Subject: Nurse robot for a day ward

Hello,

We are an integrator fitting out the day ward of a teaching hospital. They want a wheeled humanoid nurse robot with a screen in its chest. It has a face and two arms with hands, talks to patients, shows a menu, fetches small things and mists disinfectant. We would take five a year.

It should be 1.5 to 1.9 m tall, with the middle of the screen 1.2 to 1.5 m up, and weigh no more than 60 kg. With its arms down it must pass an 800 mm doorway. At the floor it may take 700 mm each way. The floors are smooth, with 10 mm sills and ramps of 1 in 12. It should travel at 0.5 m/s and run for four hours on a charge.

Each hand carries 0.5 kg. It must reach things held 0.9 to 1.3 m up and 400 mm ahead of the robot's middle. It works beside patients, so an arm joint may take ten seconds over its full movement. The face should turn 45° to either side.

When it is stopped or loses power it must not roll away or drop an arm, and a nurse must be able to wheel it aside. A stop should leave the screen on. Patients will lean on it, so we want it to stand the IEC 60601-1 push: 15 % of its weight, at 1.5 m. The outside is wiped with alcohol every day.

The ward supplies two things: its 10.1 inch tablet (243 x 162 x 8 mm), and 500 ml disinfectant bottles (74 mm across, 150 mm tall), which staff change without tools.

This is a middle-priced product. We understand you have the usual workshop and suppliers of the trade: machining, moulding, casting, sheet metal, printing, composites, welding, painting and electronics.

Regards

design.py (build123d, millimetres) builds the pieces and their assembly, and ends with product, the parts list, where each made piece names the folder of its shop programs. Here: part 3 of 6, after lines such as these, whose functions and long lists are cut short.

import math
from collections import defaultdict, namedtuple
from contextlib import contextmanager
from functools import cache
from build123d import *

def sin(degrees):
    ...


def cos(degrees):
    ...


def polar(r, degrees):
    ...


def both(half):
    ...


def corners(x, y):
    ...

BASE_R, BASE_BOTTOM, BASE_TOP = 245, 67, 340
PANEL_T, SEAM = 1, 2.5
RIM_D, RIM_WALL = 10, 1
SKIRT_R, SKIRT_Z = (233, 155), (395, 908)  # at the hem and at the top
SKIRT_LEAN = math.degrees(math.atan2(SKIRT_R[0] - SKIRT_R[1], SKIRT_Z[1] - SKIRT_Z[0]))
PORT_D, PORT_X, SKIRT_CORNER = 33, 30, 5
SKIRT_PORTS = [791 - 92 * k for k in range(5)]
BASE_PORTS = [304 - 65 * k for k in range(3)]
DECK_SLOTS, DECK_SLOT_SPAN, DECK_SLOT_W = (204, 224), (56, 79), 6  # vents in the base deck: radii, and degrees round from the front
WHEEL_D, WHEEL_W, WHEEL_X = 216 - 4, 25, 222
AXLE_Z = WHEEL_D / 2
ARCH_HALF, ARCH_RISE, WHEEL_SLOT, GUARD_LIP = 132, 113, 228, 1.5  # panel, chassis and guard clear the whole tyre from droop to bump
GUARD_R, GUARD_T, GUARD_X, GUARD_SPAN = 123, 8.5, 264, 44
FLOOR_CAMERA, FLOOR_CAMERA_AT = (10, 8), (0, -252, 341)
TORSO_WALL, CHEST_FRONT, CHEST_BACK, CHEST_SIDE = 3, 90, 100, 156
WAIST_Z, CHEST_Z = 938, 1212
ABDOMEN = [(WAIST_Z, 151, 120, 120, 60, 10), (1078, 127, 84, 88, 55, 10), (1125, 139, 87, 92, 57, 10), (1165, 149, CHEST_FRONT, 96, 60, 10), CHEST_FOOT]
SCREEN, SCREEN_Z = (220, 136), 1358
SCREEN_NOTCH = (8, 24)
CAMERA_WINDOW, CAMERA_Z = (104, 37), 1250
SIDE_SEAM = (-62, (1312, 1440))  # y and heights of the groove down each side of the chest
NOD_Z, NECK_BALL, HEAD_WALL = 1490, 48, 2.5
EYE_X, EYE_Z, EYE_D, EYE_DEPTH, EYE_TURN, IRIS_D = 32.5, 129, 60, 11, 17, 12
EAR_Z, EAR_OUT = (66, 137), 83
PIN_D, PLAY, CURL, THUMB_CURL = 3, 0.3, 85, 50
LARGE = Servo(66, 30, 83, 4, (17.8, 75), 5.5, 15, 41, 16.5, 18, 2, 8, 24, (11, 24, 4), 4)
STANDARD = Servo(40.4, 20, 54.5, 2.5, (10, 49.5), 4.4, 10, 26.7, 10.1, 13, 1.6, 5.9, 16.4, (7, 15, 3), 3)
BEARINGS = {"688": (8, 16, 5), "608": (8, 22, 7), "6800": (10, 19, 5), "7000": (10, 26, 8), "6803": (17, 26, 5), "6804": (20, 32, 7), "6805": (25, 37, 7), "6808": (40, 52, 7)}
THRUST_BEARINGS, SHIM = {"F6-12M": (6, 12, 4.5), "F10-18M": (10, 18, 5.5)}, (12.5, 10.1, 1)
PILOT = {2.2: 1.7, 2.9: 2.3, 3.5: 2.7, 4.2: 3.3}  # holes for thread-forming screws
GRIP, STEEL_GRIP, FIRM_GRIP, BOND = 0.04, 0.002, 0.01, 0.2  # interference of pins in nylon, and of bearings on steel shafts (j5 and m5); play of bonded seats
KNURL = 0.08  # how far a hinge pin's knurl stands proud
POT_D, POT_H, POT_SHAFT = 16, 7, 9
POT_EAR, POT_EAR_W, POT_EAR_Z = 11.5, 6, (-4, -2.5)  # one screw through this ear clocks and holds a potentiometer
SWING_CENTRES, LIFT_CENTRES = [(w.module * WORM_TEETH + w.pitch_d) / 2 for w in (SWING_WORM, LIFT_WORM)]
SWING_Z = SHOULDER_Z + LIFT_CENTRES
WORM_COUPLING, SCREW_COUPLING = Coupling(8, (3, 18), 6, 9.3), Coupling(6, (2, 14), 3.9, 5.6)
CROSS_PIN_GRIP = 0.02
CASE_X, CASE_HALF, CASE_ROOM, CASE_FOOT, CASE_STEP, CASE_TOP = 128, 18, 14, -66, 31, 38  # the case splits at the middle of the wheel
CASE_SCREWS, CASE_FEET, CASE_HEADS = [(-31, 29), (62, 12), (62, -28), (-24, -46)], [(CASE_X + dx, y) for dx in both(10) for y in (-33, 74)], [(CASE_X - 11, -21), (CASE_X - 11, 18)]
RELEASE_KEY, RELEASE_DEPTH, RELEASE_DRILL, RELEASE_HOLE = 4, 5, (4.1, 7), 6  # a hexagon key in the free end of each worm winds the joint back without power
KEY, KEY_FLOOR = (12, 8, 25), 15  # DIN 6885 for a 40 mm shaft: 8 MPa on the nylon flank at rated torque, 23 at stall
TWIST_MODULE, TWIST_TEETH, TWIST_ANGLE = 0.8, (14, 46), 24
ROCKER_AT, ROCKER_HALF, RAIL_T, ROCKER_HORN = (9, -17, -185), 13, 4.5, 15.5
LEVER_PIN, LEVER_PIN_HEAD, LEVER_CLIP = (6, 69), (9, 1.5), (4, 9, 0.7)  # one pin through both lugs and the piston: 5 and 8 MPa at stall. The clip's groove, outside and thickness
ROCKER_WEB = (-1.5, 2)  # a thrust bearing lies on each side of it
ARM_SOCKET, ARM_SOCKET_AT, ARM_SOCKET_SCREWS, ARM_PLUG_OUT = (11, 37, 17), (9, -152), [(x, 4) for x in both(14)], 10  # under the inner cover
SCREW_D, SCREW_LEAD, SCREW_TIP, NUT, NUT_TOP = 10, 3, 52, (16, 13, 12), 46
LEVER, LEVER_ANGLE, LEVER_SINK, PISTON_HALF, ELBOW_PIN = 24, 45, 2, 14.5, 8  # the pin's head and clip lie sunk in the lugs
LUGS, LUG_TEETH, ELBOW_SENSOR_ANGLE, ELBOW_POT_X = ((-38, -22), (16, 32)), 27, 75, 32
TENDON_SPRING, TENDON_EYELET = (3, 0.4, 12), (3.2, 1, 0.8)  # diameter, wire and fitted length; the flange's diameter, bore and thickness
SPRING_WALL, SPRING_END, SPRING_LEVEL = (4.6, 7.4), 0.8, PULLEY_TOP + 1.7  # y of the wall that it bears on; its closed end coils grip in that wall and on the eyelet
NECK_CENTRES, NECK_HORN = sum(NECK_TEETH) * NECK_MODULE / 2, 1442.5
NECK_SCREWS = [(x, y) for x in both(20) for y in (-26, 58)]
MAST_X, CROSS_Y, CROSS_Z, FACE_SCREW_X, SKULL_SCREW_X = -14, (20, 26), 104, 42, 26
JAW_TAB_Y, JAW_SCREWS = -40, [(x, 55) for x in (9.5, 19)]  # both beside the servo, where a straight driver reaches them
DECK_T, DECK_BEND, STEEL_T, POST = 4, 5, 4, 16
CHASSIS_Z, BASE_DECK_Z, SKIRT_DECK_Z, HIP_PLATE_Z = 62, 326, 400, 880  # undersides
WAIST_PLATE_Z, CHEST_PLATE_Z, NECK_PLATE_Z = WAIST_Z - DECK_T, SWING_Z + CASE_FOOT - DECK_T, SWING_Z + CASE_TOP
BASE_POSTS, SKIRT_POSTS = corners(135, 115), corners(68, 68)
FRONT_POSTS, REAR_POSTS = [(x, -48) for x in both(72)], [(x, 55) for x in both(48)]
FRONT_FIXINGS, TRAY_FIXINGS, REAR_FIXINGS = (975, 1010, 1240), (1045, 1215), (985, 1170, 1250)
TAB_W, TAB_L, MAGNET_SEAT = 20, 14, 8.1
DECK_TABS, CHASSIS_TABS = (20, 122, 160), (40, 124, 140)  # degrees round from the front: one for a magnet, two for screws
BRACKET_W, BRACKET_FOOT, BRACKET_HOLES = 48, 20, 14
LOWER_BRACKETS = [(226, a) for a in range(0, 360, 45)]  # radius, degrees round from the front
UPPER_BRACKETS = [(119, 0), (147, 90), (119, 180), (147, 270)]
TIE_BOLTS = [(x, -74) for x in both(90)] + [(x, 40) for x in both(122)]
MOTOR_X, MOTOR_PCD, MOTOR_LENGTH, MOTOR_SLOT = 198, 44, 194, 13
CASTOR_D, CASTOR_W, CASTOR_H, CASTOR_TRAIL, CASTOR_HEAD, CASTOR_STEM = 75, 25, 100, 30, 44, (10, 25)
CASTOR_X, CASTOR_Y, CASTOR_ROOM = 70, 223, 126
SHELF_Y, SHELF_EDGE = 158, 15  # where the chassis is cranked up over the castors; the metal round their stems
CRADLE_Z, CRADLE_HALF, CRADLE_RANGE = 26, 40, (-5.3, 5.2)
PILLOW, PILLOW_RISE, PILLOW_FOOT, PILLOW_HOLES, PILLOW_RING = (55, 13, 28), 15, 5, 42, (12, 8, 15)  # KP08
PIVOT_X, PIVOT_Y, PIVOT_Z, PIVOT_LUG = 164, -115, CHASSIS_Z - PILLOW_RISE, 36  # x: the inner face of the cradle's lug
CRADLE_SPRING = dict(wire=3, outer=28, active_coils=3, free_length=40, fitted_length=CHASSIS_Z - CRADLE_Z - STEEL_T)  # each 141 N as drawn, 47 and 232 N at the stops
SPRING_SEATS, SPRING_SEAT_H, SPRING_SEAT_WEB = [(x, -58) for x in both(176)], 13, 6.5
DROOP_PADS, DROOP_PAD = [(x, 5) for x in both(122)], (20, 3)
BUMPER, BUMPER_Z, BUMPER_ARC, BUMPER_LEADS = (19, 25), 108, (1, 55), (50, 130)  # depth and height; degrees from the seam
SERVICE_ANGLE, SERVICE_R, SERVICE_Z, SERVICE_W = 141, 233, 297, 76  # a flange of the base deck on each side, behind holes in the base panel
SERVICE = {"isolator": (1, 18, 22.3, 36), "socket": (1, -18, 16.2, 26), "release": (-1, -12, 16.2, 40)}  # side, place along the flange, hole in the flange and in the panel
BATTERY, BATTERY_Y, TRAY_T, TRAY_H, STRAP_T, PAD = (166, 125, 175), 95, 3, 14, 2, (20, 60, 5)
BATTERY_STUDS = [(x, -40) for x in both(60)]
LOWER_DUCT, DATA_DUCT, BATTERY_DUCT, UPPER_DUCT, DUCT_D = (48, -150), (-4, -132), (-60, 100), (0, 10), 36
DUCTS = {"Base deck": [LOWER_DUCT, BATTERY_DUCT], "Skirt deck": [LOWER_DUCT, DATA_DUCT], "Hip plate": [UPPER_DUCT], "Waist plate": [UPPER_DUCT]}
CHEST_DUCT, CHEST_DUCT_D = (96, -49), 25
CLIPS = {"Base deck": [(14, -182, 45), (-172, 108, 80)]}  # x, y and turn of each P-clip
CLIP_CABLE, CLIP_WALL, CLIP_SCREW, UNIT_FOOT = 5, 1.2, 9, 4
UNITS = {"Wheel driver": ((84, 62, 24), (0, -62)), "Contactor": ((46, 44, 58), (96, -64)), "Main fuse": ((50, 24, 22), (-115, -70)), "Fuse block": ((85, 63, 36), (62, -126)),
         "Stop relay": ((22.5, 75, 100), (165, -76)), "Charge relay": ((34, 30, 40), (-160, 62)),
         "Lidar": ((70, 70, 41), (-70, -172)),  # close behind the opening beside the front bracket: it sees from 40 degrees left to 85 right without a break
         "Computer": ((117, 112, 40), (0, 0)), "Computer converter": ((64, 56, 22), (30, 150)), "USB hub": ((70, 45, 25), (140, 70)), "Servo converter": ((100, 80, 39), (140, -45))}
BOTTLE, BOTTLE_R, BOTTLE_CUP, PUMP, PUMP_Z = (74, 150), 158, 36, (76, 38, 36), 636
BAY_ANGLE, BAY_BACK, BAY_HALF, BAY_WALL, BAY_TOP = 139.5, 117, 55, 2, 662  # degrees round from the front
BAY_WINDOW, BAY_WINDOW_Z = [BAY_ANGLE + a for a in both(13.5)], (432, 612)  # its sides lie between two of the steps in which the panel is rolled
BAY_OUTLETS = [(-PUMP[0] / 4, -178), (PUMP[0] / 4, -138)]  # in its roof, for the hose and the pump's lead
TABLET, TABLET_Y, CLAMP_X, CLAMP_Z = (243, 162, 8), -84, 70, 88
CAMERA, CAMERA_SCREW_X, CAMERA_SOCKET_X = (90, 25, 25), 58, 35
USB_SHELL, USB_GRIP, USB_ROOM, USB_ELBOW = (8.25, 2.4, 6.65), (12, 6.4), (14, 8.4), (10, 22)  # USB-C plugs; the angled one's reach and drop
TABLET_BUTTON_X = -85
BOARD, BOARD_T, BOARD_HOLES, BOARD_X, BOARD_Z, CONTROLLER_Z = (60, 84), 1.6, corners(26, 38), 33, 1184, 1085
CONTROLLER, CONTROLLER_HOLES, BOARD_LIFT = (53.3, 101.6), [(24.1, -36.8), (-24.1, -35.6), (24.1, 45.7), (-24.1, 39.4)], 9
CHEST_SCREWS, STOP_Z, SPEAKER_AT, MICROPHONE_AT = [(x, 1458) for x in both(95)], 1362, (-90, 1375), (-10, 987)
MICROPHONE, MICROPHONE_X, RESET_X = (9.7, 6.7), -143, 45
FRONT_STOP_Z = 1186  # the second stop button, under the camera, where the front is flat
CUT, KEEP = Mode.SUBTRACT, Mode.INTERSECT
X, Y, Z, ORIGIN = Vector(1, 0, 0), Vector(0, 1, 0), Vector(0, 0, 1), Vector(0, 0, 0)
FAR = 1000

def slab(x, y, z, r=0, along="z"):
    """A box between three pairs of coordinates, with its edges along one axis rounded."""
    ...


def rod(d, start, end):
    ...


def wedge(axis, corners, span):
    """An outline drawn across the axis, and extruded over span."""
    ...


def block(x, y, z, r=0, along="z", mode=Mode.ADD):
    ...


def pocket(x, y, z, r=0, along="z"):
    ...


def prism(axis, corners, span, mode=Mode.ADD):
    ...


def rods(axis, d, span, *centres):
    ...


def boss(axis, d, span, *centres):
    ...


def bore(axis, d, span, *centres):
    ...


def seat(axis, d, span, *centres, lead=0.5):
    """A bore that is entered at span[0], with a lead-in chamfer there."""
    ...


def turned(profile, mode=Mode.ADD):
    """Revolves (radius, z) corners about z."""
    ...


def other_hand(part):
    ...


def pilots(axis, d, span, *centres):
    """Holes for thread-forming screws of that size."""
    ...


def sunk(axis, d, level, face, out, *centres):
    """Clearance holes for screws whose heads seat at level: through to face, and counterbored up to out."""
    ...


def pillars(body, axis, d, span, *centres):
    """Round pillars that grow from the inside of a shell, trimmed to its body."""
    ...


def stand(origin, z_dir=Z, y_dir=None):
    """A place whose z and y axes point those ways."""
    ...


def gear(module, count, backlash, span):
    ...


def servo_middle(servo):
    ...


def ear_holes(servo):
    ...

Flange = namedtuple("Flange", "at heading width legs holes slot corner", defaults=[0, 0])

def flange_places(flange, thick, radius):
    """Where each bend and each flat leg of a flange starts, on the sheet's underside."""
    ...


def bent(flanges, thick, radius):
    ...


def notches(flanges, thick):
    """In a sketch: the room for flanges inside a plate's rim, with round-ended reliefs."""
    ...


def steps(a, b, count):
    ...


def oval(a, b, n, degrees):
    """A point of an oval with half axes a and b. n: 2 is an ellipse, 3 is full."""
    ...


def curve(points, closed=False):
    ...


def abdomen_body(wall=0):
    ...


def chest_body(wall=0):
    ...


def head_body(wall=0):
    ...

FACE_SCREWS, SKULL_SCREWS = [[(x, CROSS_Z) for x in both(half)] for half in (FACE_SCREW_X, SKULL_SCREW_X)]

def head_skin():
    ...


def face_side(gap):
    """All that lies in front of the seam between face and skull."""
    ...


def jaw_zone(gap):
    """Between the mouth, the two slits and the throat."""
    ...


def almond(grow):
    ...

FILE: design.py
def ear_body(side):
    """Rows up the ear: share of its height, how far it stands out, front, back."""
    rows = [(0, -17, 2, 14), (0.06, -11.5, -2, 18), (0.17, -7.5, -4, 22), (0.35, -3.5, -5, 27), (0.58, -1, -5, 32), (0.8, -2, -5, 33), (0.94, -4.5, -3, 28), (1, -7.5, 2, 20)]
    outline = lambda z, out, y0, y1: Wire([curve([(side * (out - 22 + x), (y0 + y1) / 2 + y, z) for x, y in (oval(22, (y1 - y0) / 2, 3, a) for a in steps(180, 540, 16)[:-1])], closed=True)])
    return Solid.make_loft([outline(EAR_Z[0] + share * (EAR_Z[1] - EAR_Z[0]), EAR_OUT + out, y0 + 2, y1 + 2) for share, out, y0, y1 in rows])


def make_skull():
    hollow = scale(Solid.make_sphere(10), (0.8, 1.15, 2.6))
    with BuildPart() as skull:
        add(head_skin())
        add(face_side(0.2), mode=CUT)
        for side in (-1, 1):
            add(ear_body(side) - Pos(side * (EAR_OUT + 3), 16, 105) * hollow - head_body(1.2))
        pillars(head_body(1.2), "y", 10, (CROSS_Y[1], 110), *SKULL_SCREWS)
        sunk("y", 2.9, CROSS_Y[1] + 3.5, CROSS_Y[1], 110, *SKULL_SCREWS)
    return skull.part


def make_jaw():
    with BuildPart() as jaw:
        add(head_skin())
        add(jaw_zone(-0.3), mode=KEEP)
        pillars(head_body(1.2), "y", 7, (JAW_TAB_Y, -110), *JAW_SCREWS)
        pilots("y", 2.2, (JAW_TAB_Y, JAW_TAB_Y - 8), *JAW_SCREWS)
    return jaw.part


# ---------------------------------------------------------------- torso

def torso_shell(body, way, fixings):
    """The front (-1) or back (1) half of a torso shell, with its pillars to the posts."""
    posts = FRONT_POSTS if way < 0 else REAR_POSTS
    face, places = posts[0][1] + way * POST / 2, [(x, z) for x, _ in posts for z in fixings]
    with BuildPart() as shell:
        add(body())
        add(body(TORSO_WALL), mode=CUT)
        pocket(both(200), (way * 0.3, -way * 200), (900, 1600))
        pillars(body(1), "y", 13, (face, way * 150), *places)
        if way < 0:
            pilots("y", 3.5, (face, face - 12), *places)
        else:
            sunk("y", 4, face + 4, face, 150, *places)
    return shell.part


def make_abdomen_front():
    with BuildPart() as shell:
        add(torso_shell(abdomen_body, -1, FRONT_FIXINGS[:2]))
        pillars(abdomen_body(1), "x", 14, (-134, -160), MICROPHONE_AT)
        bore("x", MICROPHONE[0] + BOND, (MICROPHONE_X, -160), MICROPHONE_AT)
        bore("x", 5, (-130, -160), MICROPHONE_AT)
        bore("y", 22.3, (TORSO_WALL + 1 - CHEST_FRONT, -150), (0, FRONT_STOP_Z))  # 22 mm panel hole
    return shell.part


LEAD_HOLES = [(-112, 1130), (-104, 1068)]


def make_abdomen_back():
    with BuildPart() as shell:
        add(torso_shell(abdomen_body, 1, REAR_FIXINGS[:2]))
        bore("x", USB_ROOM[0], (-100, -170), *[(32, z) for _, z in LEAD_HOLES])  # the tablet's lead loops out here
    return shell.part


def chest_openings():
    pocket(both(NECK_BALL + 1), (-NECK_BALL - 10, NECK_BALL + 1), (1470, 1500), NECK_BALL + 0.9)
    bore("x", 48, both(170), (0, SWING_Z))


CLAMP_SCREWS = [(x, SCREEN_Z + z) for x in both(CLAMP_X) for z in both(CLAMP_Z)]
CAMERA_SCREWS = [(x, CAMERA_Z) for x in both(CAMERA_SCREW_X)]
CAMERA_FLANGE = -CHEST_FRONT + 14


def make_chest_front():
    (width, height, thick), front, inside = TABLET, -CHEST_FRONT, chest_body(1)
    tall = lambda half: (SCREEN_Z - half, SCREEN_Z + half)
    slit = Plane.XZ.offset(50) * Pos(143, 1294) * Rot(0, 0, 66) * SlotOverall(33, 6).face()  # beside the tablet's corner
    with BuildPart() as shell:
        add(torso_shell(chest_body, -1, FRONT_FIXINGS[2:]))
        chest_openings()
        add(slab(both(width / 2 + 3), (front, TABLET_Y + thick), tall(height / 2 + 3), 12, "y") & inside)
        pillars(inside, "y", 9, (TABLET_Y + thick, front), *CLAMP_SCREWS)
        pillars(inside, "y", 9, (CAMERA_FLANGE, front), *CAMERA_SCREWS)
        pillars(inside, "y", 10, (-0.15, front), *CHEST_SCREWS)
        pocket(both(width / 2 + 0.3), (TABLET_Y, -60), tall(height / 2 + 0.3), 10, "y")
        pocket((width / 2, width / 2 + 4), (TABLET_Y, -60), (SCREEN_Z - USB_ELBOW[1] - 20, SCREEN_Z + USB_ROOM[0] / 2))  # the tablet's plug
        bore("z", 2.5, (SCREEN_Z, 1500), (TABLET_BUTTON_X, TABLET_Y + thick / 2))  # a pin reaches its power button here
        pocket([TABLET_BUTTON_X + x for x in both(8)], (TABLET_Y, -60), (SCREEN_Z, SCREEN_Z + height / 2 + 4))
        pocket(both(SCREEN[0] / 2), (front - 1, TABLET_Y), tall(SCREEN[1] / 2), 1, "y")
        pocket((-SCREEN[0] / 2 - SCREEN_NOTCH[0], -100), (front - 1, TABLET_Y), tall(SCREEN_NOTCH[1] / 2), 1, "y")
        pocket(both(CAMERA_WINDOW[0] / 2), (front - 1, CAMERA_FLANGE), [CAMERA_Z + z for z in both(CAMERA_WINDOW[1] / 2)], 1, "y")
        extrude(slit, amount=50, dir=-Y, mode=CUT)
        for s in (-1, 1):
            pocket((s * (CHEST_SIDE - 0.8), s * (CHEST_SIDE + 1)), [SIDE_SEAM[0] + y for y in both(0.6)], SIDE_SEAM[1])
        pilots("y", 2.9, (TABLET_Y + thick, TABLET_Y + thick - 8), *CLAMP_SCREWS)
        pilots("y", 2.9, (CAMERA_FLANGE, CAMERA_FLANGE - 9), *CAMERA_SCREWS)
        pilots("y", 3.5, (0, -12), *CHEST_SCREWS)
    return shell.part


def make_chest_back():
    wall = CHEST_BACK - TORSO_WALL
    with BuildPart() as shell:
        add(torso_shell(chest_body, 1, REAR_FIXINGS[2:]))
        chest_openings()
        pillars(chest_body(1), "y", 11, (-0.15, 150), *CHEST_SCREWS)
        sunk("y", 3.5, 4, -1, 150, *CHEST_SCREWS)
        bore("z", RELEASE_HOLE + 2, (SWING_Z, 1500), *[(x, SWING_CENTRES) for x in both(CASE_X)])  # the key reaches the swing worms here
        bore("y", 22.3, (wall - 1, 150), (0, STOP_Z))  # 22 mm panel hole
        bore("y", 16.2, (wall - 1, 150), (RESET_X, STOP_Z))  # 16 mm panel hole
        boss("y", 55, (wall - 4, wall + 1), SPEAKER_AT)
        seat("y", 50.3, (wall - 4, wall), SPEAKER_AT)
        bore("y", 3.5, (wall - 1, 150), *[(SPEAKER_AT[0] + x, SPEAKER_AT[1] + z) for r, n in ((0, 1), (8, 6), (16, 12)) for x, z in (polar(r, 360 * k / n) for k in range(n))])
        for k in range(5):  # vents
            pocket((65, 115), (wall - 1, 150), (1350 + 12 * k, 1354 + 12 * k), 1.5, "y")
    return shell.part


def make_tablet_clamp():
    with BuildPart() as clamp:
        block(both(7), both(CLAMP_Z + 5), (0, 3), 4)
        block(both(2), both(CLAMP_Z - 8), (0, 6))
        bore("z", 3.3, (0, 3), *[(0, y) for y in both(CLAMP_Z)])
    return clamp.part


def make_camera_holder():
    width, height, depth = CAMERA
    front = -CHEST_FRONT + 1
    with BuildPart() as holder:
        block(both(width / 2 + 3), (front, front + depth + 3), both(height / 2 + 3), 1.5, "y")
        block(both(CAMERA_SCREW_X + 5), (CAMERA_FLANGE, CAMERA_FLANGE + 3), both(6), 3, "y")
        pocket(both(width / 2 + 0.2), (front - 1, front + depth), both(height / 2 + 0.2), height / 2, "y")
        bore("y", 3.3, (front, 0), *[(x, 0) for x in both(CAMERA_SCREW_X) + both(22.5)])
        pocket([CAMERA_SOCKET_X + x for x in both(USB_ROOM[0] / 2)], (front + depth, 0), both(USB_ROOM[1] / 2), 2, "y")  # for the grip of a USB-C plug
    return holder.part


def tray_bosses():
    """For the boards, in the tray's own plane: x across, y up from the lowest fixing."""
    return [(s * BOARD_X + x, z - TRAY_FIXINGS[0] + y) for s in (-1, 1) for z, holes in ((BOARD_Z, BOARD_HOLES), (CONTROLLER_Z, CONTROLLER_HOLES)) for x, y in holes]

def make_board_tray():
    height = TRAY_FIXINGS[1] - TRAY_FIXINGS[0]
    with BuildPart() as tray:
        block(both(80), (-14, height + 14), (0, 3), 6)
        boss("z", 7, (0, BOARD_LIFT), *tray_bosses())
        pilots("z", 2.9, (0, BOARD_LIFT), *tray_bosses())
        bore("z", 4.5, (0, 3), *[(x, y) for x, _ in FRONT_POSTS for y in (0, height)])
        for x in both(BOARD_X):
            for z in (BOARD_Z, CONTROLLER_Z):
                pocket((x - 17, x + 17), (z - TRAY_FIXINGS[0] - 28, z - TRAY_FIXINGS[0] + 28), (0, 3), 6)
    return tray.part


def make_servo_board():
    with BuildPart() as board:
        block(both(BOARD[0] / 2), both(BOARD[1] / 2), (0, BOARD_T))
        bore("z", 3.2, (0, BOARD_T), *BOARD_HOLES)
    return board.part


# ---------------------------------------------------------------- frame: plates lie on z = 0

def round_from_front(r, degrees):
    return polar(r, degrees - 90)


def skirt_r(z):
    return SKIRT_R[0] - (z - SKIRT_Z[0]) * math.tan(math.radians(SKIRT_LEAN))


def panel_tabs(z, angle, thick, radius, places=DECK_TABS):
    """Tabs that a plate at z turns toward the panels: a magnet holds each panel's front edge, two screws its back."""
    reach = thick + radius
    inside = (skirt_r(z + reach * (1 - cos(angle))) if z > BASE_TOP else BASE_R) - PANEL_T / sin(abs(angle))
    start = inside - TAB_W ** 2 / 8 / inside - 0.03 - reach * sin(abs(angle))
    return [Flange(round_from_front(start, s * a), s * a - 90, TAB_W, [(angle, TAB_L)], [(TAB_L / 2, 0, MAGNET_SEAT if a == places[0] else 4)]) for s in (1, -1) for a in places]


def bracket_screws(brackets):
    reach = 2 * STEEL_T + BRACKET_FOOT / 2 + 2
    return [tuple(Vector(x, reach - r).rotate(Axis.Z, a))[:2] for r, a in brackets for x in both(BRACKET_HOLES)]


def unit_screws(*names, side=1):
    return [(side * UNITS[n][1][0] + x, UNITS[n][1][1]) for n in names for x in both(UNITS[n][0][0] / 2 + 6)]


def clip_place(x, y, turn):
    """The cable runs along y, and the screw stands on +x."""
    return Pos(x, y) * Rot(0, 0, turn)


def clip_screws(name):
    return [tuple((clip_place(*clip) * Pos(CLIP_SCREW, 0)).position)[:2] for clip in CLIPS.get(name, [])]


def bracket_flanges(height):
    flat = height / 2 - 2 * STEEL_T
    return [Flange((0, s * flat), s * 90, BRACKET_W, [(90, BRACKET_FOOT)], [(BRACKET_FOOT / 2 + 2, x, 4) for x in both(BRACKET_HOLES)]) for s in (-1, 1)]


LOWER_GAP, UPPER_GAP = SKIRT_DECK_Z - BASE_DECK_Z - DECK_T, WAIST_PLATE_Z - HIP_PLATE_Z - DECK_T
CHASSIS_TOP = CHASSIS_Z + STEEL_T
CRADLE_TOP, CASTORS = CRADLE_Z + STEEL_T, corners(CASTOR_X, CASTOR_Y)
MOTOR_RISE, PIVOT_RISE = [z - CRADLE_TOP - STEEL_T for z in (AXLE_Z, PIVOT_Z)]
SHELF_REACH, SERVICE_DROP = CASTOR_Y - SHELF_Y - 3 * STEEL_T, BASE_DECK_Z - DECK_BEND - SERVICE_Z
PILLOW_X = PIVOT_X - PILLOW_RING[2] + PILLOW[1] / 2
PILLOW_SCREWS = [(x, PIVOT_Y + y) for x, y in corners(PILLOW_X, PILLOW_HOLES / 2)]
MOTOR_HOLES = [polar(MOTOR_PCD / 2, 45 + 90 * k) for k in range(4)]
STRAP_REACH, STRAP_H = BATTERY[0] / 2 + 1, BATTERY[2] + 0.7 * PAD[2]  # it squeezes the pad
STRAP_SCREWS = [(x, BATTERY_Y) for x in both(STRAP_REACH + 2 * STRAP_T + 10)]
BAY, BAY_FEET = Rot(0, 0, -BAY_ANGLE), [(x, -BOTTLE_R) for x in both(BAY_HALF + 8)]  # the bay is drawn looking to the front
BAY_SCREWS = [tuple((BAY * Pos(*at)).position)[:2] for at in BAY_FEET]
PUMP_PLACE, PUMP_SCREWS = stand((0, -BAY_BACK - BAY_WALL, PUMP_Z), -Y, Z), [(x, 0) for x in both(PUMP[0] / 2 + 6)]
GUARD_SCREWS = [polar(GUARD_R - GUARD_T / 2, 90 + a) for a in both(18)]  # y and z from the axle
WEB_SCREW = 21  # above the middle of a lower bracket

Plate = namedtuple("Plate", "thick radius flanges tapped")  # tapped: M4 holes in the flat part; holes of 4 in flanges are tapped too
PLATES = {
    "Chassis": Plate(STEEL_T, STEEL_T, panel_tabs(CHASSIS_Z, 90, STEEL_T, STEEL_T, CHASSIS_TABS)
                     + [Flange((0, s * SHELF_Y), s * 90, 2 * (CASTOR_X + SHELF_EDGE), [(90, CASTOR_H - CHASSIS_TOP - 2 * STEEL_T), (-90, SHELF_REACH + SHELF_EDGE)],
                               [(SHELF_REACH, x, CASTOR_STEM[0] + 0.5) for x in both(CASTOR_X)], corner=SHELF_EDGE) for s in (1, -1)],
                     unit_screws("Wheel driver", "Contactor", "Main fuse", "Fuse block", "Stop relay", "Charge relay") + unit_screws("Fuse block", side=-1) + STRAP_SCREWS + PILLOW_SCREWS + SPRING_SEATS),
    "Drive cradle": Plate(STEEL_T, STEEL_T,
                          [Flange((s * (MOTOR_X - STEEL_T), 0), 90 - 90 * s, 2 * CRADLE_HALF, [(90, MOTOR_RISE + 26)], [(MOTOR_RISE, 0, 32.3), *[(MOTOR_RISE + u, v, 5.5) for u, v in MOTOR_HOLES]], MOTOR_SLOT, 20) for s in (1, -1)]
                          + [Flange((s * (PIVOT_X - STEEL_T), PIVOT_Y), 90 - 90 * s, PIVOT_LUG, [(90, PIVOT_RISE + 11)], [(PIVOT_RISE, 0, PILLOW_RING[1] + 0.4)], corner=8) for s in (1, -1)], SPRING_SEATS),
    "Base deck": Plate(DECK_T, DECK_BEND, panel_tabs(BASE_DECK_Z, -90, DECK_T, DECK_BEND)
                       + [Flange(round_from_front(SERVICE_R - DECK_T - DECK_BEND, s * SERVICE_ANGLE), s * SERVICE_ANGLE - 90, SERVICE_W, [(-90, SERVICE_DROP + 20)],
                                 [(SERVICE_DROP, across, d) for side, across, d, _ in SERVICE.values() if side == s], corner=6) for s in (1, -1)], unit_screws("Lidar") + clip_screws("Base deck")),
    "Skirt deck": Plate(DECK_T, DECK_BEND, panel_tabs(SKIRT_DECK_Z, 90 + SKIRT_LEAN, DECK_T, DECK_BEND),
                        unit_screws("Computer", "Computer converter", "USB hub", "Servo converter") + unit_screws("Servo converter", side=-1) + BAY_SCREWS),
    "Hip plate": Plate(DECK_T, DECK_BEND, panel_tabs(HIP_PLATE_Z, 90 + SKIRT_LEAN, DECK_T, DECK_BEND), []),
    "Waist plate": Plate(DECK_T, DECK_BEND, [], []),
    "Chest plate": Plate(DECK_T, DECK_BEND, [], []),
    "Neck plate": Plate(DECK_T, DECK_BEND, [], NECK_SCREWS),
    "Lower bracket": Plate(STEEL_T, STEEL_T, bracket_flanges(LOWER_GAP), [(0, WEB_SCREW)]),
    "Upper bracket": Plate(STEEL_T, STEEL_T, bracket_flanges(UPPER_GAP), []),
    "Battery strap": Plate(STRAP_T, STRAP_T, [Flange((0, s * (STRAP_REACH - STRAP_T)), s * 90, 24, [(-90, STRAP_H - 3 * STRAP_T), (90, 18)], [(10, 0, 4.5)]) for s in (-1, 1)], []),
}


def holes(d, *centres):
    """In a sketch."""
    with Locations(*centres):
        Circle(d / 2, mode=CUT)


def windows(size, *centres):
    with Locations(*centres):
        RectangleRounded(*size, 6, mode=CUT)


def plate(name, outline):
    thick, radius, flanges, tapped = PLATES[name]
    with BuildPart() as part:
        extrude(outline.sketch, amount=thick)
        bent(flanges, thick, radius)
        if tapped:
            bore("z", 4, (0, thick), *tapped)
    return part.part


def make_chassis():
    with BuildSketch() as outline:
        Circle(BASE_R - 3)
        with Locations(*[(x, 0) for x in both(MOTOR_X - STEEL_T + 50)]):
            Rectangle(100, WHEEL_SLOT, mode=CUT)
        notches(PLATES["Chassis"].flanges, STEEL_T)
        holes(CASTOR_ROOM, *CASTORS)
        holes(6.6, *BASE_POSTS)
    return plate("Chassis", outline)


def make_drive_cradle():
    """A cross member under the chassis, with a cheek for each motor and two arms that reach forward to the pivots."""
    cheek, lug, front, seat_y = MOTOR_X - STEEL_T, PIVOT_X - STEEL_T, PIVOT_Y - PIVOT_LUG / 2, SPRING_SEATS[0][1]
    half = [(cheek, CRADLE_HALF), (cheek, seat_y - 16), (lug, front + PIVOT_LUG + 8), (lug, front), (lug - 30, front), (lug - 30, seat_y), (lug - 50, -CRADLE_HALF)]
    with BuildSketch() as outline:
        Polygon(*[(-x, y) for x, y in half], *half[::-1], align=None)
        with Locations(*[(s * x, y) for s in (-1, 1) for x, y in ((cheek, -CRADLE_HALF - STEEL_T / 2), (lug, front + PIVOT_LUG + STEEL_T / 2))]):
            SlotCenterToCenter(STEEL_T, STEEL_T, mode=CUT)  # bend reliefs
    return plate("Drive cradle", outline)


def make_base_deck():
    with BuildSketch() as outline:
        Circle(BASE_R - 2)
        notches(PLATES["Base deck"].flanges, DECK_T)
        holes(6.6, *BASE_POSTS)
        holes(4.5, *bracket_screws(LOWER_BRACKETS))
        holes(DUCT_D, *DUCTS["Base deck"])
        for r in DECK_SLOTS:
            for s in (-1, 1):
                SlotArc(Edge.make_three_point_arc(*[round_from_front(r, s * a) for a in steps(*DECK_SLOT_SPAN, 2)]), DECK_SLOT_W, mode=CUT)
    return plate("Base deck", outline)


def make_skirt_deck():
    with BuildSketch() as outline:
        Circle(round(skirt_r(SKIRT_DECK_Z + DECK_T)) - 3)
        notches(PLATES["Skirt deck"].flanges, DECK_T)
        holes(6.6, *SKIRT_POSTS)
        holes(4.5, *bracket_screws(LOWER_BRACKETS))
        holes(DUCT_D, *DUCTS["Skirt deck"])
    return plate("Skirt deck", outline)


def make_hip_plate():
    with BuildSketch() as outline:
        Circle(round(skirt_r(HIP_PLATE_Z + DECK_T)) - 3)
        notches(PLATES["Hip plate"].flanges, DECK_T)
        holes(6.6, *SKIRT_POSTS, *TIE_BOLTS)
        holes(4.5, *bracket_screws(UPPER_BRACKETS))
        holes(DUCT_D, UPPER_DUCT)
    return plate("Hip plate", outline)


def make_waist_plate():
    _, side, depth, *_ = ABDOMEN[0]
    with BuildSketch() as outline:
        RectangleRounded(2 * side - 2, 2 * depth, 102)
        holes(6.6, *FRONT_POSTS, *REAR_POSTS, *TIE_BOLTS)
        holes(4.5, *bracket_screws(UPPER_BRACKETS))
        holes(DUCT_D, UPPER_DUCT)
    return plate("Waist plate", outline)


def make_chest_plate():
    with BuildSketch() as outline:
        with Locations((0, 8)):
            RectangleRounded(2 * CHEST_SIDE - 10, 148, 10)
        windows((33, LARGE.ears + 7), *[(x, SWING_CENTRES + servo_middle(LARGE) - 1) for x in both(CASE_X)])
        holes(6.6, *FRONT_POSTS, *REAR_POSTS)
        holes(4, *[(s * x, y) for s in (-1, 1) for x, y in CASE_FEET])
        holes(CHEST_DUCT_D, *[(x, CHEST_DUCT[1]) for x in both(CHEST_DUCT[0])])
        windows((130, 64), (0, 5))
    return plate("Chest plate", outline)


def make_neck_plate():
    with BuildSketch() as outline:
        Polygon((-124, -34), (124, -34), (124, 32), (34, 86), (-34, 86), (-124, 32), align=None)
        fillet(outline.vertices(), 6)
        holes(39.3, (0, 0))
        windows((24, 56), (0, NECK_CENTRES - servo_middle(STANDARD) + 1))
        holes(4, *[(s * x, y) for s in (-1, 1) for x, y in CASE_HEADS])
    return plate("Neck plate", outline)


def make_lower_bracket():
    with BuildSketch() as outline:
        Rectangle(BRACKET_W, LOWER_GAP - 4 * STEEL_T)
        holes(10, *[(x, 8) for x in both(11)])
        holes(5, *[(x, -15) for x in both(BRACKET_HOLES)])
    return plate("Lower bracket", outline)


def make_upper_bracket():
    with BuildSketch() as outline:
        Rectangle(BRACKET_W, UPPER_GAP - 4 * STEEL_T)
    return plate("Upper bracket", outline)


def make_battery_strap():
    with BuildSketch() as outline:
        Rectangle(24, 2 * (STRAP_REACH - STRAP_T))
    return plate("Battery strap", outline)


Post = namedtuple("Post", "bottom top clear tapped")  # levels of its ends, of its clearance holes and of its M4 holes
POSTS = {"Base post": Post(CHASSIS_TOP, BASE_DECK_Z, (), ()), "Skirt post": Post(SKIRT_DECK_Z + DECK_T, HIP_PLATE_Z, (), ()),
         "Front post": Post(WAIST_Z, CHEST_PLATE_Z, FRONT_FIXINGS, TRAY_FIXINGS), "Rear post": Post(WAIST_Z, CHEST_PLATE_Z, (), REAR_FIXINGS)}
POST_THREAD, POST_DRILL = 15, 20


def post(name):
    bottom, top, clear, tapped = POSTS[name]
    length = top - bottom
    with BuildPart() as bar:
        block(both(POST / 2), both(POST / 2), (0, length))
        for end, way in ((0, 1), (length, -1)):
            turned([(r, end + way * z) for r, z in ((0, 0), (3, 0), (3, POST_THREAD), (2.5, POST_THREAD), (2.5, POST_DRILL), (0, POST_DRILL + 1.5))], CUT)
        for d, levels in ((4.5, clear), (4, tapped)):
            for z in levels:
                bore("y", d, both(POST), (0, z - bottom))
    return bar.part


def make_base_post():
    return post("Base post")


def make_skirt_post():
    return post("Skirt post")


def make_front_post():
    return post("Front post")


def make_rear_post():
    return post("Rear post")


def make_battery_tray():
    length, width, _ = BATTERY
    with BuildPart() as tray:
        block(both(length / 2 + 3.7), both(width / 2 + 3.7), (0, TRAY_H), 4)
        prism("x", [(width / 2 + y, z) for y, z in ((0.2, 0), (4.2, 0), (4.2, 4))], both(length), CUT)  # clear of the chassis's bend
        block(both(STRAP_REACH + 24), both(14), (0, TRAY_T), 4)
        pocket(both(length / 2 + 0.7), both(width / 2 + 0.7), (TRAY_T, 20))
        pocket(both(length), both(13), (TRAY_T, 20))
        bore("z", 4.5, (0, TRAY_T), *[(x, y - BATTERY_Y) for x, y in STRAP_SCREWS])
    return tray.part


def make_bottle_bay():
    """A niche that keeps spills and leaks from the electronics; its floor is a tray, whose front is the window's sill."""
    floor, inside, back = SKIRT_DECK_Z + DECK_T, BAY_HALF - BAY_WALL, -BAY_BACK - BAY_WALL
    cone = lambda gap, top: Solid.make_cone(skirt_r(floor) - gap, skirt_r(top) - gap, top - floor, Plane(Z * floor))
    step, gap = -BOTTLE_R - BOTTLE[0] / 2 - 2, PANEL_T + 1
    with BuildPart() as bay:
        block(both(BAY_HALF), (-BAY_BACK, -BASE_R), (floor, BAY_TOP), 4)
        add(cone(gap, BAY_TOP), mode=KEEP)
        pocket(both(inside), (back, -BASE_R), (BAY_WINDOW_Z[0], BAY_TOP - BAY_WALL))
        tray = [(back, floor + UNIT_FOOT), (step + 1, floor + UNIT_FOOT), (step + 1, floor + 8), (-BASE_R, floor + 8), (-BASE_R, BAY_WINDOW_Z[0]), (back, BAY_WINDOW_Z[0])]
        add(wedge("x", tray, both(inside)) & cone(gap + BAY_WALL, BAY_TOP), mode=CUT)
        pocket(both(BAY_HALF), (step - 1, -BASE_R), (floor, floor + 5.5))  # over the heads of a bracket's screws
        boss("z", BOTTLE[0] + 5, (floor + 1, floor + BOTTLE_CUP), (0, -BOTTLE_R))
        seat("z", BOTTLE[0] + 1, (floor + BOTTLE_CUP, floor + UNIT_FOOT), (0, -BOTTLE_R), lead=0.8)
        for x, y in BAY_FEET:
            block((math.copysign(inside + 1, x), x + math.copysign(7, x)), (y - 8, y + 8), (floor, floor + UNIT_FOOT))
        bore("z", 4.5, (floor, floor + UNIT_FOOT), *BAY_FEET)
        add([PUMP_PLACE * pillar for pillar in rods("z", 10, (0, -12), *PUMP_SCREWS)])
        add([PUMP_PLACE * hole for hole in rods("z", PILOT[4.2], (0, -10), *PUMP_SCREWS)], mode=CUT)
        bore("z", 9, (BAY_TOP - BAY_WALL, BAY_TOP), *BAY_OUTLETS)
    return bay.part


def make_spring_seat():
    """Centres one end of a cradle spring. The two in each spring meet as the cradle's upper stop."""
    r = CRADLE_SPRING["outer"] / 2 - CRADLE_SPRING["wire"] - 0.3
    with BuildPart() as spigot:
        turned([(0, 0), (r, 0), (r, 3), (r - 1.2, SPRING_SEAT_H), (0, SPRING_SEAT_H)])
        sunk("z", 4, SPRING_SEAT_WEB, 0, SPRING_SEAT_H)
    return spigot.part


def make_cradle_spring():
    return make_ring(CRADLE_SPRING["outer"], CRADLE_SPRING["outer"] - 2 * CRADLE_SPRING["wire"], CRADLE_SPRING["fitted_length"])


def make_floor_camera_holder():
    """Hangs on the front bracket, and reaches out over the rim."""
    web, screw = -LOWER_BRACKETS[0][0], BASE_DECK_Z + DECK_T + LOWER_GAP / 2 + WEB_SCREW
    x, y, z = FLOOR_CAMERA_AT
    with BuildPart() as holder:
        block(both(20), (y - 7, y + 14), (z, z + 4), 2)
        prism("x", [(web, screw + 6), (web - 3, screw + 6), (web - 3, screw - 6), (y + 9, z + 3), (y + 12, z + 3), (web, screw - 7)], both(7.5))
        seat("z", FLOOR_CAMERA[0] + BOND, (z + 4, z), (x, y), lead=0.3)
        bore("y", 4.4, (web, web - 3), (0, screw))
    return holder.part


# ---------------------------------------------------------------- skirt and base panels

def port_places(levels, lean):
    radius = lambda z: skirt_r(z) if lean else BASE_R
    return [(math.degrees(math.asin(PORT_X / radius(z))), z) for z in levels]


def on_panel(degrees, z):
    """On the outside of a panel, with z pointing out."""
    lean, r = (SKIRT_LEAN, skirt_r(z)) if z > BASE_TOP else (0, BASE_R)
    return stand((*round_from_front(r, degrees), z), (*round_from_front(cos(lean), degrees), sin(lean)), Z)


def tab_holes(name, z):
    """Degrees round from the front and height of each tab's hole, where it meets the panel's outside."""
    thick, radius, flanges, _ = PLATES[name]
    out = []
    for tab in flanges[:6]:
        leg = flange_places(tab, thick, radius)[0][2]
        out.append((tab.heading + 90, z + (leg * Pos(TAB_L / 2, 0, -PANEL_T)).position.Z))
    return out


def panel_screws(*plates):
    return [(a, z) for name, level in plates for a, z in tab_holes(name, level)[1:3]]


SKIRT_SCREWS = panel_screws(("Skirt deck", SKIRT_DECK_Z), ("Hip plate", HIP_PLATE_Z))
BASE_SCREWS = panel_screws(("Chassis", CHASSIS_Z), ("Base deck", BASE_DECK_Z))
GUARD_FIXINGS = [(90 + math.degrees(math.asin(y / BASE_R)), AXLE_Z + z) for y, z in GUARD_SCREWS]
BASE_PANEL_TOP, CASTOR_NOTCH = BASE_TOP - RIM_D / 2, (33, CASTOR_H + STEEL_T + 2)  # degrees from each seam, and height


def panel_holes(d, places):
    add([on_panel(*place) * rod(d, -Z * 6, Z * 6) for place in places], mode=CUT)


def skirt_panel(ports):
    inward = (-PANEL_T * cos(SKIRT_LEAN), -PANEL_T * sin(SKIRT_LEAN))
    edge = list(zip(SKIRT_R, SKIRT_Z))
    with BuildPart() as panel:
        revolve(Face(Wire.make_polygon([(0, -r, z) for r, z in edge + [(r + inward[0], z + inward[1]) for r, z in edge[::-1]]])), Axis.Z, 180)
        pocket((-1, SEAM / 2), both(FAR), (0, FAR))
        if not ports:  # the bottle's window is open to the hem
            low, high = [[(on_panel(BAY_WINDOW[0], z) * Pos(0, 0, out)).position for out in both(3)] for z in (SKIRT_Z[0] - 1, BAY_WINDOW_Z[1])]
            revolve(Face(Wire.make_polygon(low + high[::-1])), Axis.Z, BAY_WINDOW[1] - BAY_WINDOW[0], mode=CUT)
        fillet([corner for corner in panel.edges() if corner.length < 2 * PANEL_T], SKIRT_CORNER)
        panel_holes(4.5, SKIRT_SCREWS)
        if ports:
            panel_holes(PORT_D, port_places(SKIRT_PORTS, True))
    return panel.part


def make_skirt_panel_left():
    return skirt_panel(ports=True)


def make_skirt_panel_right():
    return other_hand(skirt_panel(ports=False))


def arch_point(degrees):
    """The edge of the wheel's arch: degrees round from the front, and height."""
    return 90 + math.degrees(math.atan(ARCH_HALF * cos(degrees) / WHEEL_X)), AXLE_Z + ARCH_RISE * sin(degrees)


def base_panel_holes(side):
    """Each diameter with its places: screws, the bumpers' leads, the ports, and the holes over the service flange."""
    service = [(d, [(SERVICE_ANGLE + side * math.degrees(math.asin(across / BASE_R)), SERVICE_Z)]) for s, across, _, d in SERVICE.values() if s == side]
    ports = [(PORT_D, port_places(BASE_PORTS, False))] if side > 0 else []
    return [(4.5, BASE_SCREWS), (3.4, GUARD_FIXINGS), (8, [(a, BUMPER_Z + BUMPER[1] / 2) for a in BUMPER_LEADS]), *ports, *service]


def base_panel(side):
    def arch(x):
        half = ARCH_HALF * x / WHEEL_X
        top = curve([(x, half * cos(a), AXLE_Z + ARCH_RISE * sin(a)) for a in steps(0, 180, 18)])
        return Wire([top, *Wire.make_polygon([top @ 1, (x, -half, 0), (x, half, 0), top @ 0], close=False).edges()])

    with BuildPart() as panel:
        revolve(Face(Wire.make_polygon([(0, -r, z) for r, z in ((BASE_R, BASE_BOTTOM), (BASE_R, BASE_PANEL_TOP), (BASE_R - PANEL_T, BASE_PANEL_TOP), (BASE_R - PANEL_T, BASE_BOTTOM))])), Axis.Z, 180)
        pocket((-1, SEAM / 2), both(FAR), (0, FAR))
        add(Solid.make_loft([arch(180), arch(260)], ruled=True), mode=CUT)
        x, y = round_from_front(300, CASTOR_NOTCH[0])
        for s in (-1, 1):  # the castors swivel through here
            prism("z", [(0, 0), (x, s * y), (0, -s * 300)], (0, CASTOR_NOTCH[1]), CUT)
        for d, places in base_panel_holes(side):
            panel_holes(d, places)
    return panel.part


def make_base_panel_left():
    return base_panel(1)


def make_base_panel_right():
    return other_hand(base_panel(-1))


RIM_R, RIM_ARC = BASE_R - PANEL_T - RIM_D / 2, 179


def make_base_rim():
    with BuildPart() as rim:
        with BuildSketch(Plane.XZ):
            with Locations((RIM_R, 0)):
                Circle(RIM_D / 2)
                Circle(RIM_D / 2 - RIM_WALL, mode=CUT)
        revolve(axis=Axis.Z, revolution_arc=RIM_ARC)
    return rim.part


def make_wheel_guard():
    with BuildPart() as guard:
        boss("x", 2 * GUARD_R, (200, GUARD_X), (0, AXLE_Z))
        fillet(guard.edges().filter_by(GeomType.CIRCLE).sort_by(Axis.X)[-1], 3)
        bore("x", 2 * (GUARD_R - GUARD_T), (190, 300), (0, AXLE_Z))
        bore("x", 2 * (GUARD_R - GUARD_LIP), (190, WHEEL_X + WHEEL_W / 2 + 2), (0, AXLE_Z))  # room for the tyre to rise
        prism("x", [(0, AXLE_Z), (300 * sin(GUARD_SPAN), AXLE_Z + 300 * cos(GUARD_SPAN)), (-300 * sin(GUARD_SPAN), AXLE_Z + 300 * cos(GUARD_SPAN))], (190, 300), KEEP)
        bore("z", 2 * BASE_R + 0.3, (0, FAR))  # with room for both coats of paint
        add([on_panel(*place) * rod(PILOT[2.9], -Z, Z * 10) for place in GUARD_FIXINGS], mode=CUT)
    return guard.part


# ---------------------------------------------------------------- bought parts

HEADS = {"ISO4762": lambda d: ({2: 3.8, 3: 5.5, 4: 7, 5: 8.5, 6: 10, 8: 13}[d], d), "ISO7380": lambda d: (1.9 * d, 0.55 * d), "ISO7045": lambda d: (5.6, 2.4), "TAPPING": lambda d: (1.9 * d, 0.83 * d)}


def make_screw(standard, d, length):
    r = d / 2
    with BuildPart() as screw:
        if standard == "ISO4017":
            turned([(0, 0), (r, 0), (r, 0.12 * d - length), (0.38 * d, -length), (0, -length)])
            prism("z", [polar(5 / cos(30), 60 * k) for k in range(6)], (0, 4))
            return screw.part
        if standard == "ISO4026":
            turned([(0, 0), (r, 0), (r, 0.5 - length), (r - 0.5, -length), (0, -length)])
            height = 0
        else:
            across, height = HEADS[standard](d)
            rim, crown = {"ISO4762": (0.9, 0.9), "ISO7380": (0.15, 0.45)}.get(standard, (0.5, 0.65))
            tip = [(r, 0.8 * d - length), (0.1 * d, -length)] if standard == "TAPPING" else [(r, 0.12 * d - length), (0.38 * d, -length)]
            turned([(0, height), (crown * across / 2, height), (across / 2, rim * height), (across / 2, 0), (r, 0), *tip, (0, -length)])
        if standard in ("TAPPING", "ISO7045"):
            for x, y in ((0.45 * d, 0.1 * d), (0.1 * d, 0.45 * d)):
                pocket(both(x), both(y), (0.45 * height, height))
        else:
            prism("z", [polar((0.45 if standard == "ISO4762" else 0.3) * d, 60 * k) for k in range(6)], (height - 0.4 * d, height), CUT)
    return screw.part


def make_nut(d, flats, height):
    with BuildPart() as nut:
        prism("z", [polar(flats / 2 / cos(30), 60 * k) for k in range(6)], (0, height))
        bore("z", d, (0, height))
    return nut.part


def make_dowel(d, length):
    with BuildPart() as pin:
        boss("z", d, (0, length))
        chamfer(pin.edges().filter_by(GeomType.CIRCLE), 0.1 * d)
    return pin.part


def make_hinge_pin(d, length):
    """Knurled at the end that goes in last, to bite into a printed hole."""
    with BuildPart() as pin:
        add(make_dowel(d, length))
        prism("z", [polar(d / 2 + (KNURL if k % 2 else -KNURL), 15 * k) for k in range(24)], (0.1 * d + 0.1, min(max(length / 4, 2.8), 6)))
    return pin.part


def make_ring(outer, inner, height, gap=0):
    with BuildPart() as ring:
        boss("z", outer, (0, height))
        if inner:
            bore("z", inner, (0, height))
        if gap:
            pocket(both(gap / 2), (0, outer), (0, height))
    return ring.part


def make_bearing(size, inner):
    d, outer, width = BEARINGS[size]
    race = d + 0.32 * (outer - d)
    return make_ring(race, d, width) if inner else make_ring(outer, race + 0.5, width)


def make_thrust_washer(size, on_shaft):
    """The housing washer lies on z = 0. The shaft washer is drawn in one with the caged balls"""
    d, outer, height = THRUST_BEARINGS[size]
    washer, r, rim = 0.3 * height, d / 2, outer / 2
    if not on_shaft:
        return make_ring(outer, d + 0.2, washer)
    with BuildPart() as ring:
        turned([(r, height), (rim - 0.1, height), (rim - 0.1, height - washer), (rim - 0.6, height - washer), (rim - 0.6, washer), (r + 0.6, washer), (r + 0.6, height - washer), (r, height - washer)])
    return ring.part


def make_pull_dowel(d, length):
    """Its thread for the puller opens at z = 0."""
    with BuildPart() as pin:
        add(make_dowel(d, length))
        bore("z", d - 2, (0, 6))
    return pin.part


LEVER_GRIP = LUGS[1][1] - LUGS[0][0] - 2 * LEVER_SINK + PLAY  # from under the head to the groove


def make_clevis_pin():
    (d, length), (head, thick), (groove, _, clip) = LEVER_PIN, LEVER_PIN_HEAD, LEVER_CLIP
    r, near, far = d / 2, -LEVER_GRIP, -LEVER_GRIP - clip - 0.05
    with BuildPart() as pin:
        turned([(0, thick), (head / 2, thick), (head / 2, 0), (r, 0), (r, near), (groove / 2, near), (groove / 2, far), (r, far), (r, 0.5 - length), (r - 0.5, -length), (0, -length)])
    return pin.part


def make_tendon_spring():
    d, wire, length = TENDON_SPRING
    return make_ring(d, d - 2 * wire, length)


def make_tendon_eyelet():
    (flange, hole, thick), (d, wire, _) = TENDON_EYELET, TENDON_SPRING
    with BuildPart() as eyelet:
        boss("z", flange, (0, thick))
        boss("z", d - 2 * wire + GRIP, (-SPRING_END, 0))
        bore("z", hole, (-SPRING_END, thick))
    return eyelet.part


def make_arm_socket():
    """The leads come in at z = 0, and the plug from below."""
    thick, width, length = ARM_SOCKET
    with BuildPart() as socket:
        block(both(width / 2), both(thick / 2), (-length, 0))
        for x, z in ARM_SOCKET_SCREWS:
            block((x - 3, x + 3), (-thick / 2, 2 - thick / 2), (0, z + 3))
        bore("y", 2.4, both(thick), *ARM_SOCKET_SCREWS)
        pocket(both(width / 2 - 1.2), both(thick / 2 - 2), (-length, 7 - length))
        pocket(both(2), (0, thick / 2 - 1), (-length, 7 - length))
    return socket.part


def make_arm_plug():
    thick, width, length = ARM_SOCKET
    with BuildPart() as plug:
        block(both(width / 2), both(thick / 2 - 1.5), (-length - ARM_PLUG_OUT, -length))
        block(both(width / 2 - 1.2), both(thick / 2 - 2), (-length, 7 - length))
        block(both(2), (0, thick / 2 - 1), (-length - ARM_PLUG_OUT, 7 - length))  # its key and latch
    return plug.part


def make_key():
    width, height, length = KEY
    with BuildPart() as key:
        block(both(width / 2), (0, height), both(length / 2))
    return key.part


def servo_lead(servo):
    return Vector(0, servo.nose, 4 - servo.down)


def make_servo_case(servo):
    """The ears' underside lies on z = 0, the output on z, the long end toward -y."""
    half, ends = servo.width / 2, (servo.nose - servo.length, servo.nose)
    with BuildPart() as case:
        block(both(half), ends, (-servo.down, servo.up), 1)
        block(both(half), [servo_middle(servo) + y for y in both(servo.ears / 2)], (0, servo.ear_t), 1.5)
        boss("z", servo.collar, (servo.up, servo.up + servo.collar_h))
        for z in (servo.up / 2 + 1, 6 - servo.down):  # seams of the three-part case
            add(slab(both(half + 1), (ends[0] - 1, ends[1] + 1), (z, z + 0.3)) - slab(both(half - 0.3), (ends[0] + 0.3, ends[1] - 0.3), (z, z + 0.3), 1), mode=CUT)
        bore("z", servo.hole, (0, servo.ear_t), *ear_holes(servo))
        bore("z", servo.spline + 0.1, (servo.up - 4, servo.top))
    return case.part


def make_servo_output(servo, pinion=False):
    width, length, thick = servo.horn
    with BuildPart() as output:
        boss("z", servo.spline, (servo.up - 3.9, servo.top))
        if pinion:
            gear(TWIST_MODULE, TWIST_TEETH[0], 0.08, (12, 20.4))
        else:
            block(both(width / 2), both(length / 2), (servo.top - thick, servo.top), width / 2 - 0.4)
            bore("z", servo.screw, (servo.top - 5, servo.top))
    return output.part


def make_potentiometer_body():
    """Its face lies on z = 0, and its shaft points to +z."""
    with BuildPart() as body:
        boss("z", POT_D, (-POT_H, 0))
        chamfer(body.edges().filter_by(GeomType.CIRCLE), 0.4)
        block(both(POT_EAR_W / 2), (0, POT_EAR + POT_EAR_W / 2), POT_EAR_Z, 2)
        bore("z", 2.4, POT_EAR_Z, (0, POT_EAR))
        bore("z", 3.1, (-5, 0))
    return body.part


def make_potentiometer_shaft():
    with BuildPart() as shaft:
        boss("z", 3, (-4.9, POT_SHAFT))
        pocket(both(2), (1, 2), (2, POT_SHAFT))
    return shaft.part


SCREW_SHOULDER, SCREW_NUT = ROCKER_WEB[0] - THRUST_BEARINGS["F6-12M"][2], ROCKER_WEB[1] + THRUST_BEARINGS["F6-12M"][2]


def make_lead_screw():
    """From the rocker's pivot. Its end is turned to 6 mm, under the thread's root of 6.5."""
    r, end, top = SCREW_D / 2, SCREW_COUPLING.shaft / 2, ROCKER_HORN - 1
    with BuildPart() as screw:
        turned([(0, top), (end - 0.4, top), (end, top - 0.4), (end, SCREW_SHOULDER), (r, SCREW_SHOULDER), (r, 1 - SCREW_TIP), (r - 1, -SCREW_TIP), (0, -SCREW_TIP)])
        bore("x", SCREW_COUPLING.pin[0] - CROSS_PIN_GRIP, both(r), (0, ROCKER_HORN - SCREW_COUPLING.level))
    return screw.part


def make_lead_nut():
    with BuildPart() as nut:
        block(both(NUT[0] / 2), both(NUT[1] / 2), (-NUT[2], 0))
        bore("z", SCREW_D + 0.1, (-NUT[2], 0))
    return nut.part


def make_eye():
    with BuildPart() as eye:
        extrude(almond(-0.7), amount=EYE_DEPTH, dir=Z)
        add(Pos(0, 0, EYE_DEPTH - EYE_D / 2) * Solid.make_sphere(EYE_D / 2).rotate(Axis.X, 90), mode=KEEP)
        bore("z", IRIS_D, (EYE_DEPTH - 3, EYE_DEPTH + 1), (0, 0.6))
    return eye.part


def make_iris():
    with BuildPart() as iris:
        boss("z", IRIS_D, (EYE_DEPTH - 3, EYE_DEPTH + 1), (0, 0.6))
        add(Pos(0, 0, EYE_DEPTH - EYE_D / 2) * Solid.make_sphere(EYE_D / 2).rotate(Axis.X, 90), mode=KEEP)
    return iris.part

def make_spray_tee():
    with BuildPart() as tee:
        boss("z", 12, (-15, 17))
        boss("y", 11, (0, 11))
        for axis, end, way in (("z", -18, 1), ("y", 14, -1)):  # the collets' release rings
            boss(axis, 7, (0, end))
            boss(axis, 10.5, (end, end + way * 1.8))
        bore("z", 4, (-18, 17))
        bore("y", 4, (0, 14))
    return tee.part


def make_mist_nozzle():
    with BuildPart() as nozzle:
        turned([(0.8, -7), (2, -7), (2, 0), (4.5, 0), (4.5, 2.5), (3.5, 2.5), (3.5, 4), (4.5, 4), (4.5, 11), (3, 14), (0.15, 14), (0.15, 13), (0.8, 12)])
    return nozzle.part


def make_tablet():
    width, height, thick = TABLET
    with BuildPart() as tablet:
        block(both(width / 2), (0, thick), both(height / 2), 10, "y")
        pocket((0.5 - SCREEN[0] / 2, SCREEN[0] / 2 + 1), (0, 1), (-SCREEN[1] / 2 - 1, SCREEN[1] / 2 - 3))
        add(Pos(width / 2, thick / 2, 0) * usb_shell(), mode=CUT)
    return tablet.part


def usb_shell():
    width, thick, length = USB_SHELL
    return slab((-length, 0), both(thick / 2), both(width / 2), 1.1, "x")


def make_tablet_plug():
    """Its lead leaves downward, beside the tablet's edge."""
    with BuildPart() as plug:
        add(usb_shell())
        block((0, USB_ELBOW[0]), both(USB_GRIP[1] / 2), (-USB_ELBOW[1], USB_GRIP[0] / 2), 2, "x")
    return plug.part


def make_tablet_display():
    with BuildPart() as display:
        block((1.5 - SCREEN[0] / 2, SCREEN[0] / 2), (0, 1), (-SCREEN[1] / 2, SCREEN[1] / 2 - 4))
    return display.part


def make_camera():
    width, height, depth = CAMERA
    with BuildPart() as camera:
        block(both(width / 2), (0, depth), both(height / 2), height / 2 - 0.1, "y")
        pocket(both(39), (0, 2), both(8), 7.9, "y")
        bore("y", 3, (depth - 5, depth), *[(x, 0) for x in both(22.5)])
    return camera.part


def make_camera_glass():
    with BuildPart() as glass:
        block(both(39), (0.3, 2), both(8), 7.9, "y")
        for x, d in ((-31, 8), (-12, 7), (17, 8), (32, 5)):
            seat("y", d, (0.3, 1.3), (x, 0))
    return glass.part


def make_speaker():
    with BuildPart() as speaker:
        turned([(0, 6), (22, 0), (25, 0), (25, 3), (14, 9), (14, 16), (0, 16)])
    return speaker.part


def make_controller():
    with BuildPart() as board:
        block(both(CONTROLLER[0] / 2), both(CONTROLLER[1] / 2), (0, BOARD_T))
        block(both(7), both(7), (0, 2.8))
        block((5, 17), (-CONTROLLER[1] / 2 - 6, -CONTROLLER[1] / 2 + 10), (0, 12.5))  # USB socket
        block((-21, 21), (43, 48), (0, 10))
        for x in both(24.1):
            block((x - 1.3, x + 1.3), (-26, 34), (0, 10))
        bore("z", 3.2, (0, BOARD_T), *CONTROLLER_HOLES)
    return board.part


def make_panel_part(d, collar, rise, depth):
    """A switch or a socket for a round panel hole; the panel's front lies on z = 0."""
    with BuildPart() as part:
        turned([(0, rise), (collar / 2 - 1, rise), (collar / 2, rise - 1), (collar / 2, 0), (d / 2, 0), (d / 2, -13), (d / 2 - 1.5, -13), (d / 2 - 1.5, -depth), (0, -depth)])
    return part.part


def make_stop_head():
    with BuildPart() as head:
        turned([(0, 11), (9, 11), (9, 20), (20, 20), (20, 28), (17, 34), (10, 38), (0, 39)])
    return head.part


def make_isolator_knob():
    with BuildPart() as knob:
        block(both(3), both(12), (4, 11), 2)
    return knob.part


def make_brake_release_knob():
    with BuildPart() as knob:
        turned([(0, 3), (3, 3), (3, 9), (9, 10), (9, 12), (8, 13), (0, 13)])
    return knob.part


def make_unit(name):
    """A bought box on a foot with two screw holes."""
    length, width, height = PUMP if name == "Pump" else UNITS[name][0]
    with BuildPart() as unit:
        block(both(length / 2 + 11), both(8), (0, UNIT_FOOT), 3)
        if name == "Lidar":
            turned([(0, 0), (length / 2, 0), (length / 2, 19), (length / 2 - 3, 19), (length / 2 - 3, 21), (length / 2, 21), (length / 2 - 2, height), (0, height)])
            bore("y", 9, (-length, 5 - length / 2), *[(x, 30) for x in both(12)])
        elif name == "Pump":
            block((-length / 2, 0), both(width / 2), (0, height), 4)
            boss("x", 28, (0, length / 2), (0, height / 2))
            boss("z", 5, (0, height + 8), *[(-length / 4, y) for y in both(9)])
        else:
            block(both(length / 2), both(width / 2), (0, height), 8 if name == "Computer" else 2)
        if "converter" in name or "driver" in name:
            for x in steps(6 - length / 2, length / 2 - 6, int(length / 9)):
                pocket((x - 2, x + 2), both(width), (height - 8, height))
        if name in ("Contactor", "Main fuse", "Fuse block"):
            boss("z", 6, (0, height + 9), *[(x, 0) for x in both(length / 4)])
        if name == "Fuse block":
            for x in steps(-27, 27, 3):
                block((x - 2.5, x + 2.5), (-27, -8), (0, height + 6))
        if name == "Computer":
            for x in steps(-40, 40, 4):
                pocket((x - 7, x + 7), (-width / 2, 1 - width / 2), (12, 26))
        bore("z", 4.5, (0, UNIT_FOOT), *[(x, 0) for x in both(length / 2 + 6)])
    return unit.part


def make_battery():
    length, width, height = BATTERY
    with BuildPart() as battery:
        block(both(length / 2), both(width / 2), (0, height), 4)
        fillet(battery.edges().group_by(Axis.Z)[-1], 3)
        boss("z", 12, (0, height + 4), *BATTERY_STUDS)
    return battery.part


def make_battery_pad():
    with BuildPart() as pad:
        block(both(PAD[0] / 2), both(PAD[1] / 2), (0, PAD[2]))
    return pad.part


def make_droop_pad():
    with BuildPart() as pad:
        boss("z", DROOP_PAD[0], (0, -DROOP_PAD[1]))
    return pad.part


def make_bottle():
    d, height = BOTTLE
    with BuildPart() as bottle:
        turned([(0, 0), (d / 2, 0), (d / 2, height - 40), (16, height - 18), (16, height), (2, height), (2, height - 3), (14, height - 3), (14, height - 19), (d / 2 - 1, height - 41), (d / 2 - 1, 1), (0, 1)])
    return bottle.part
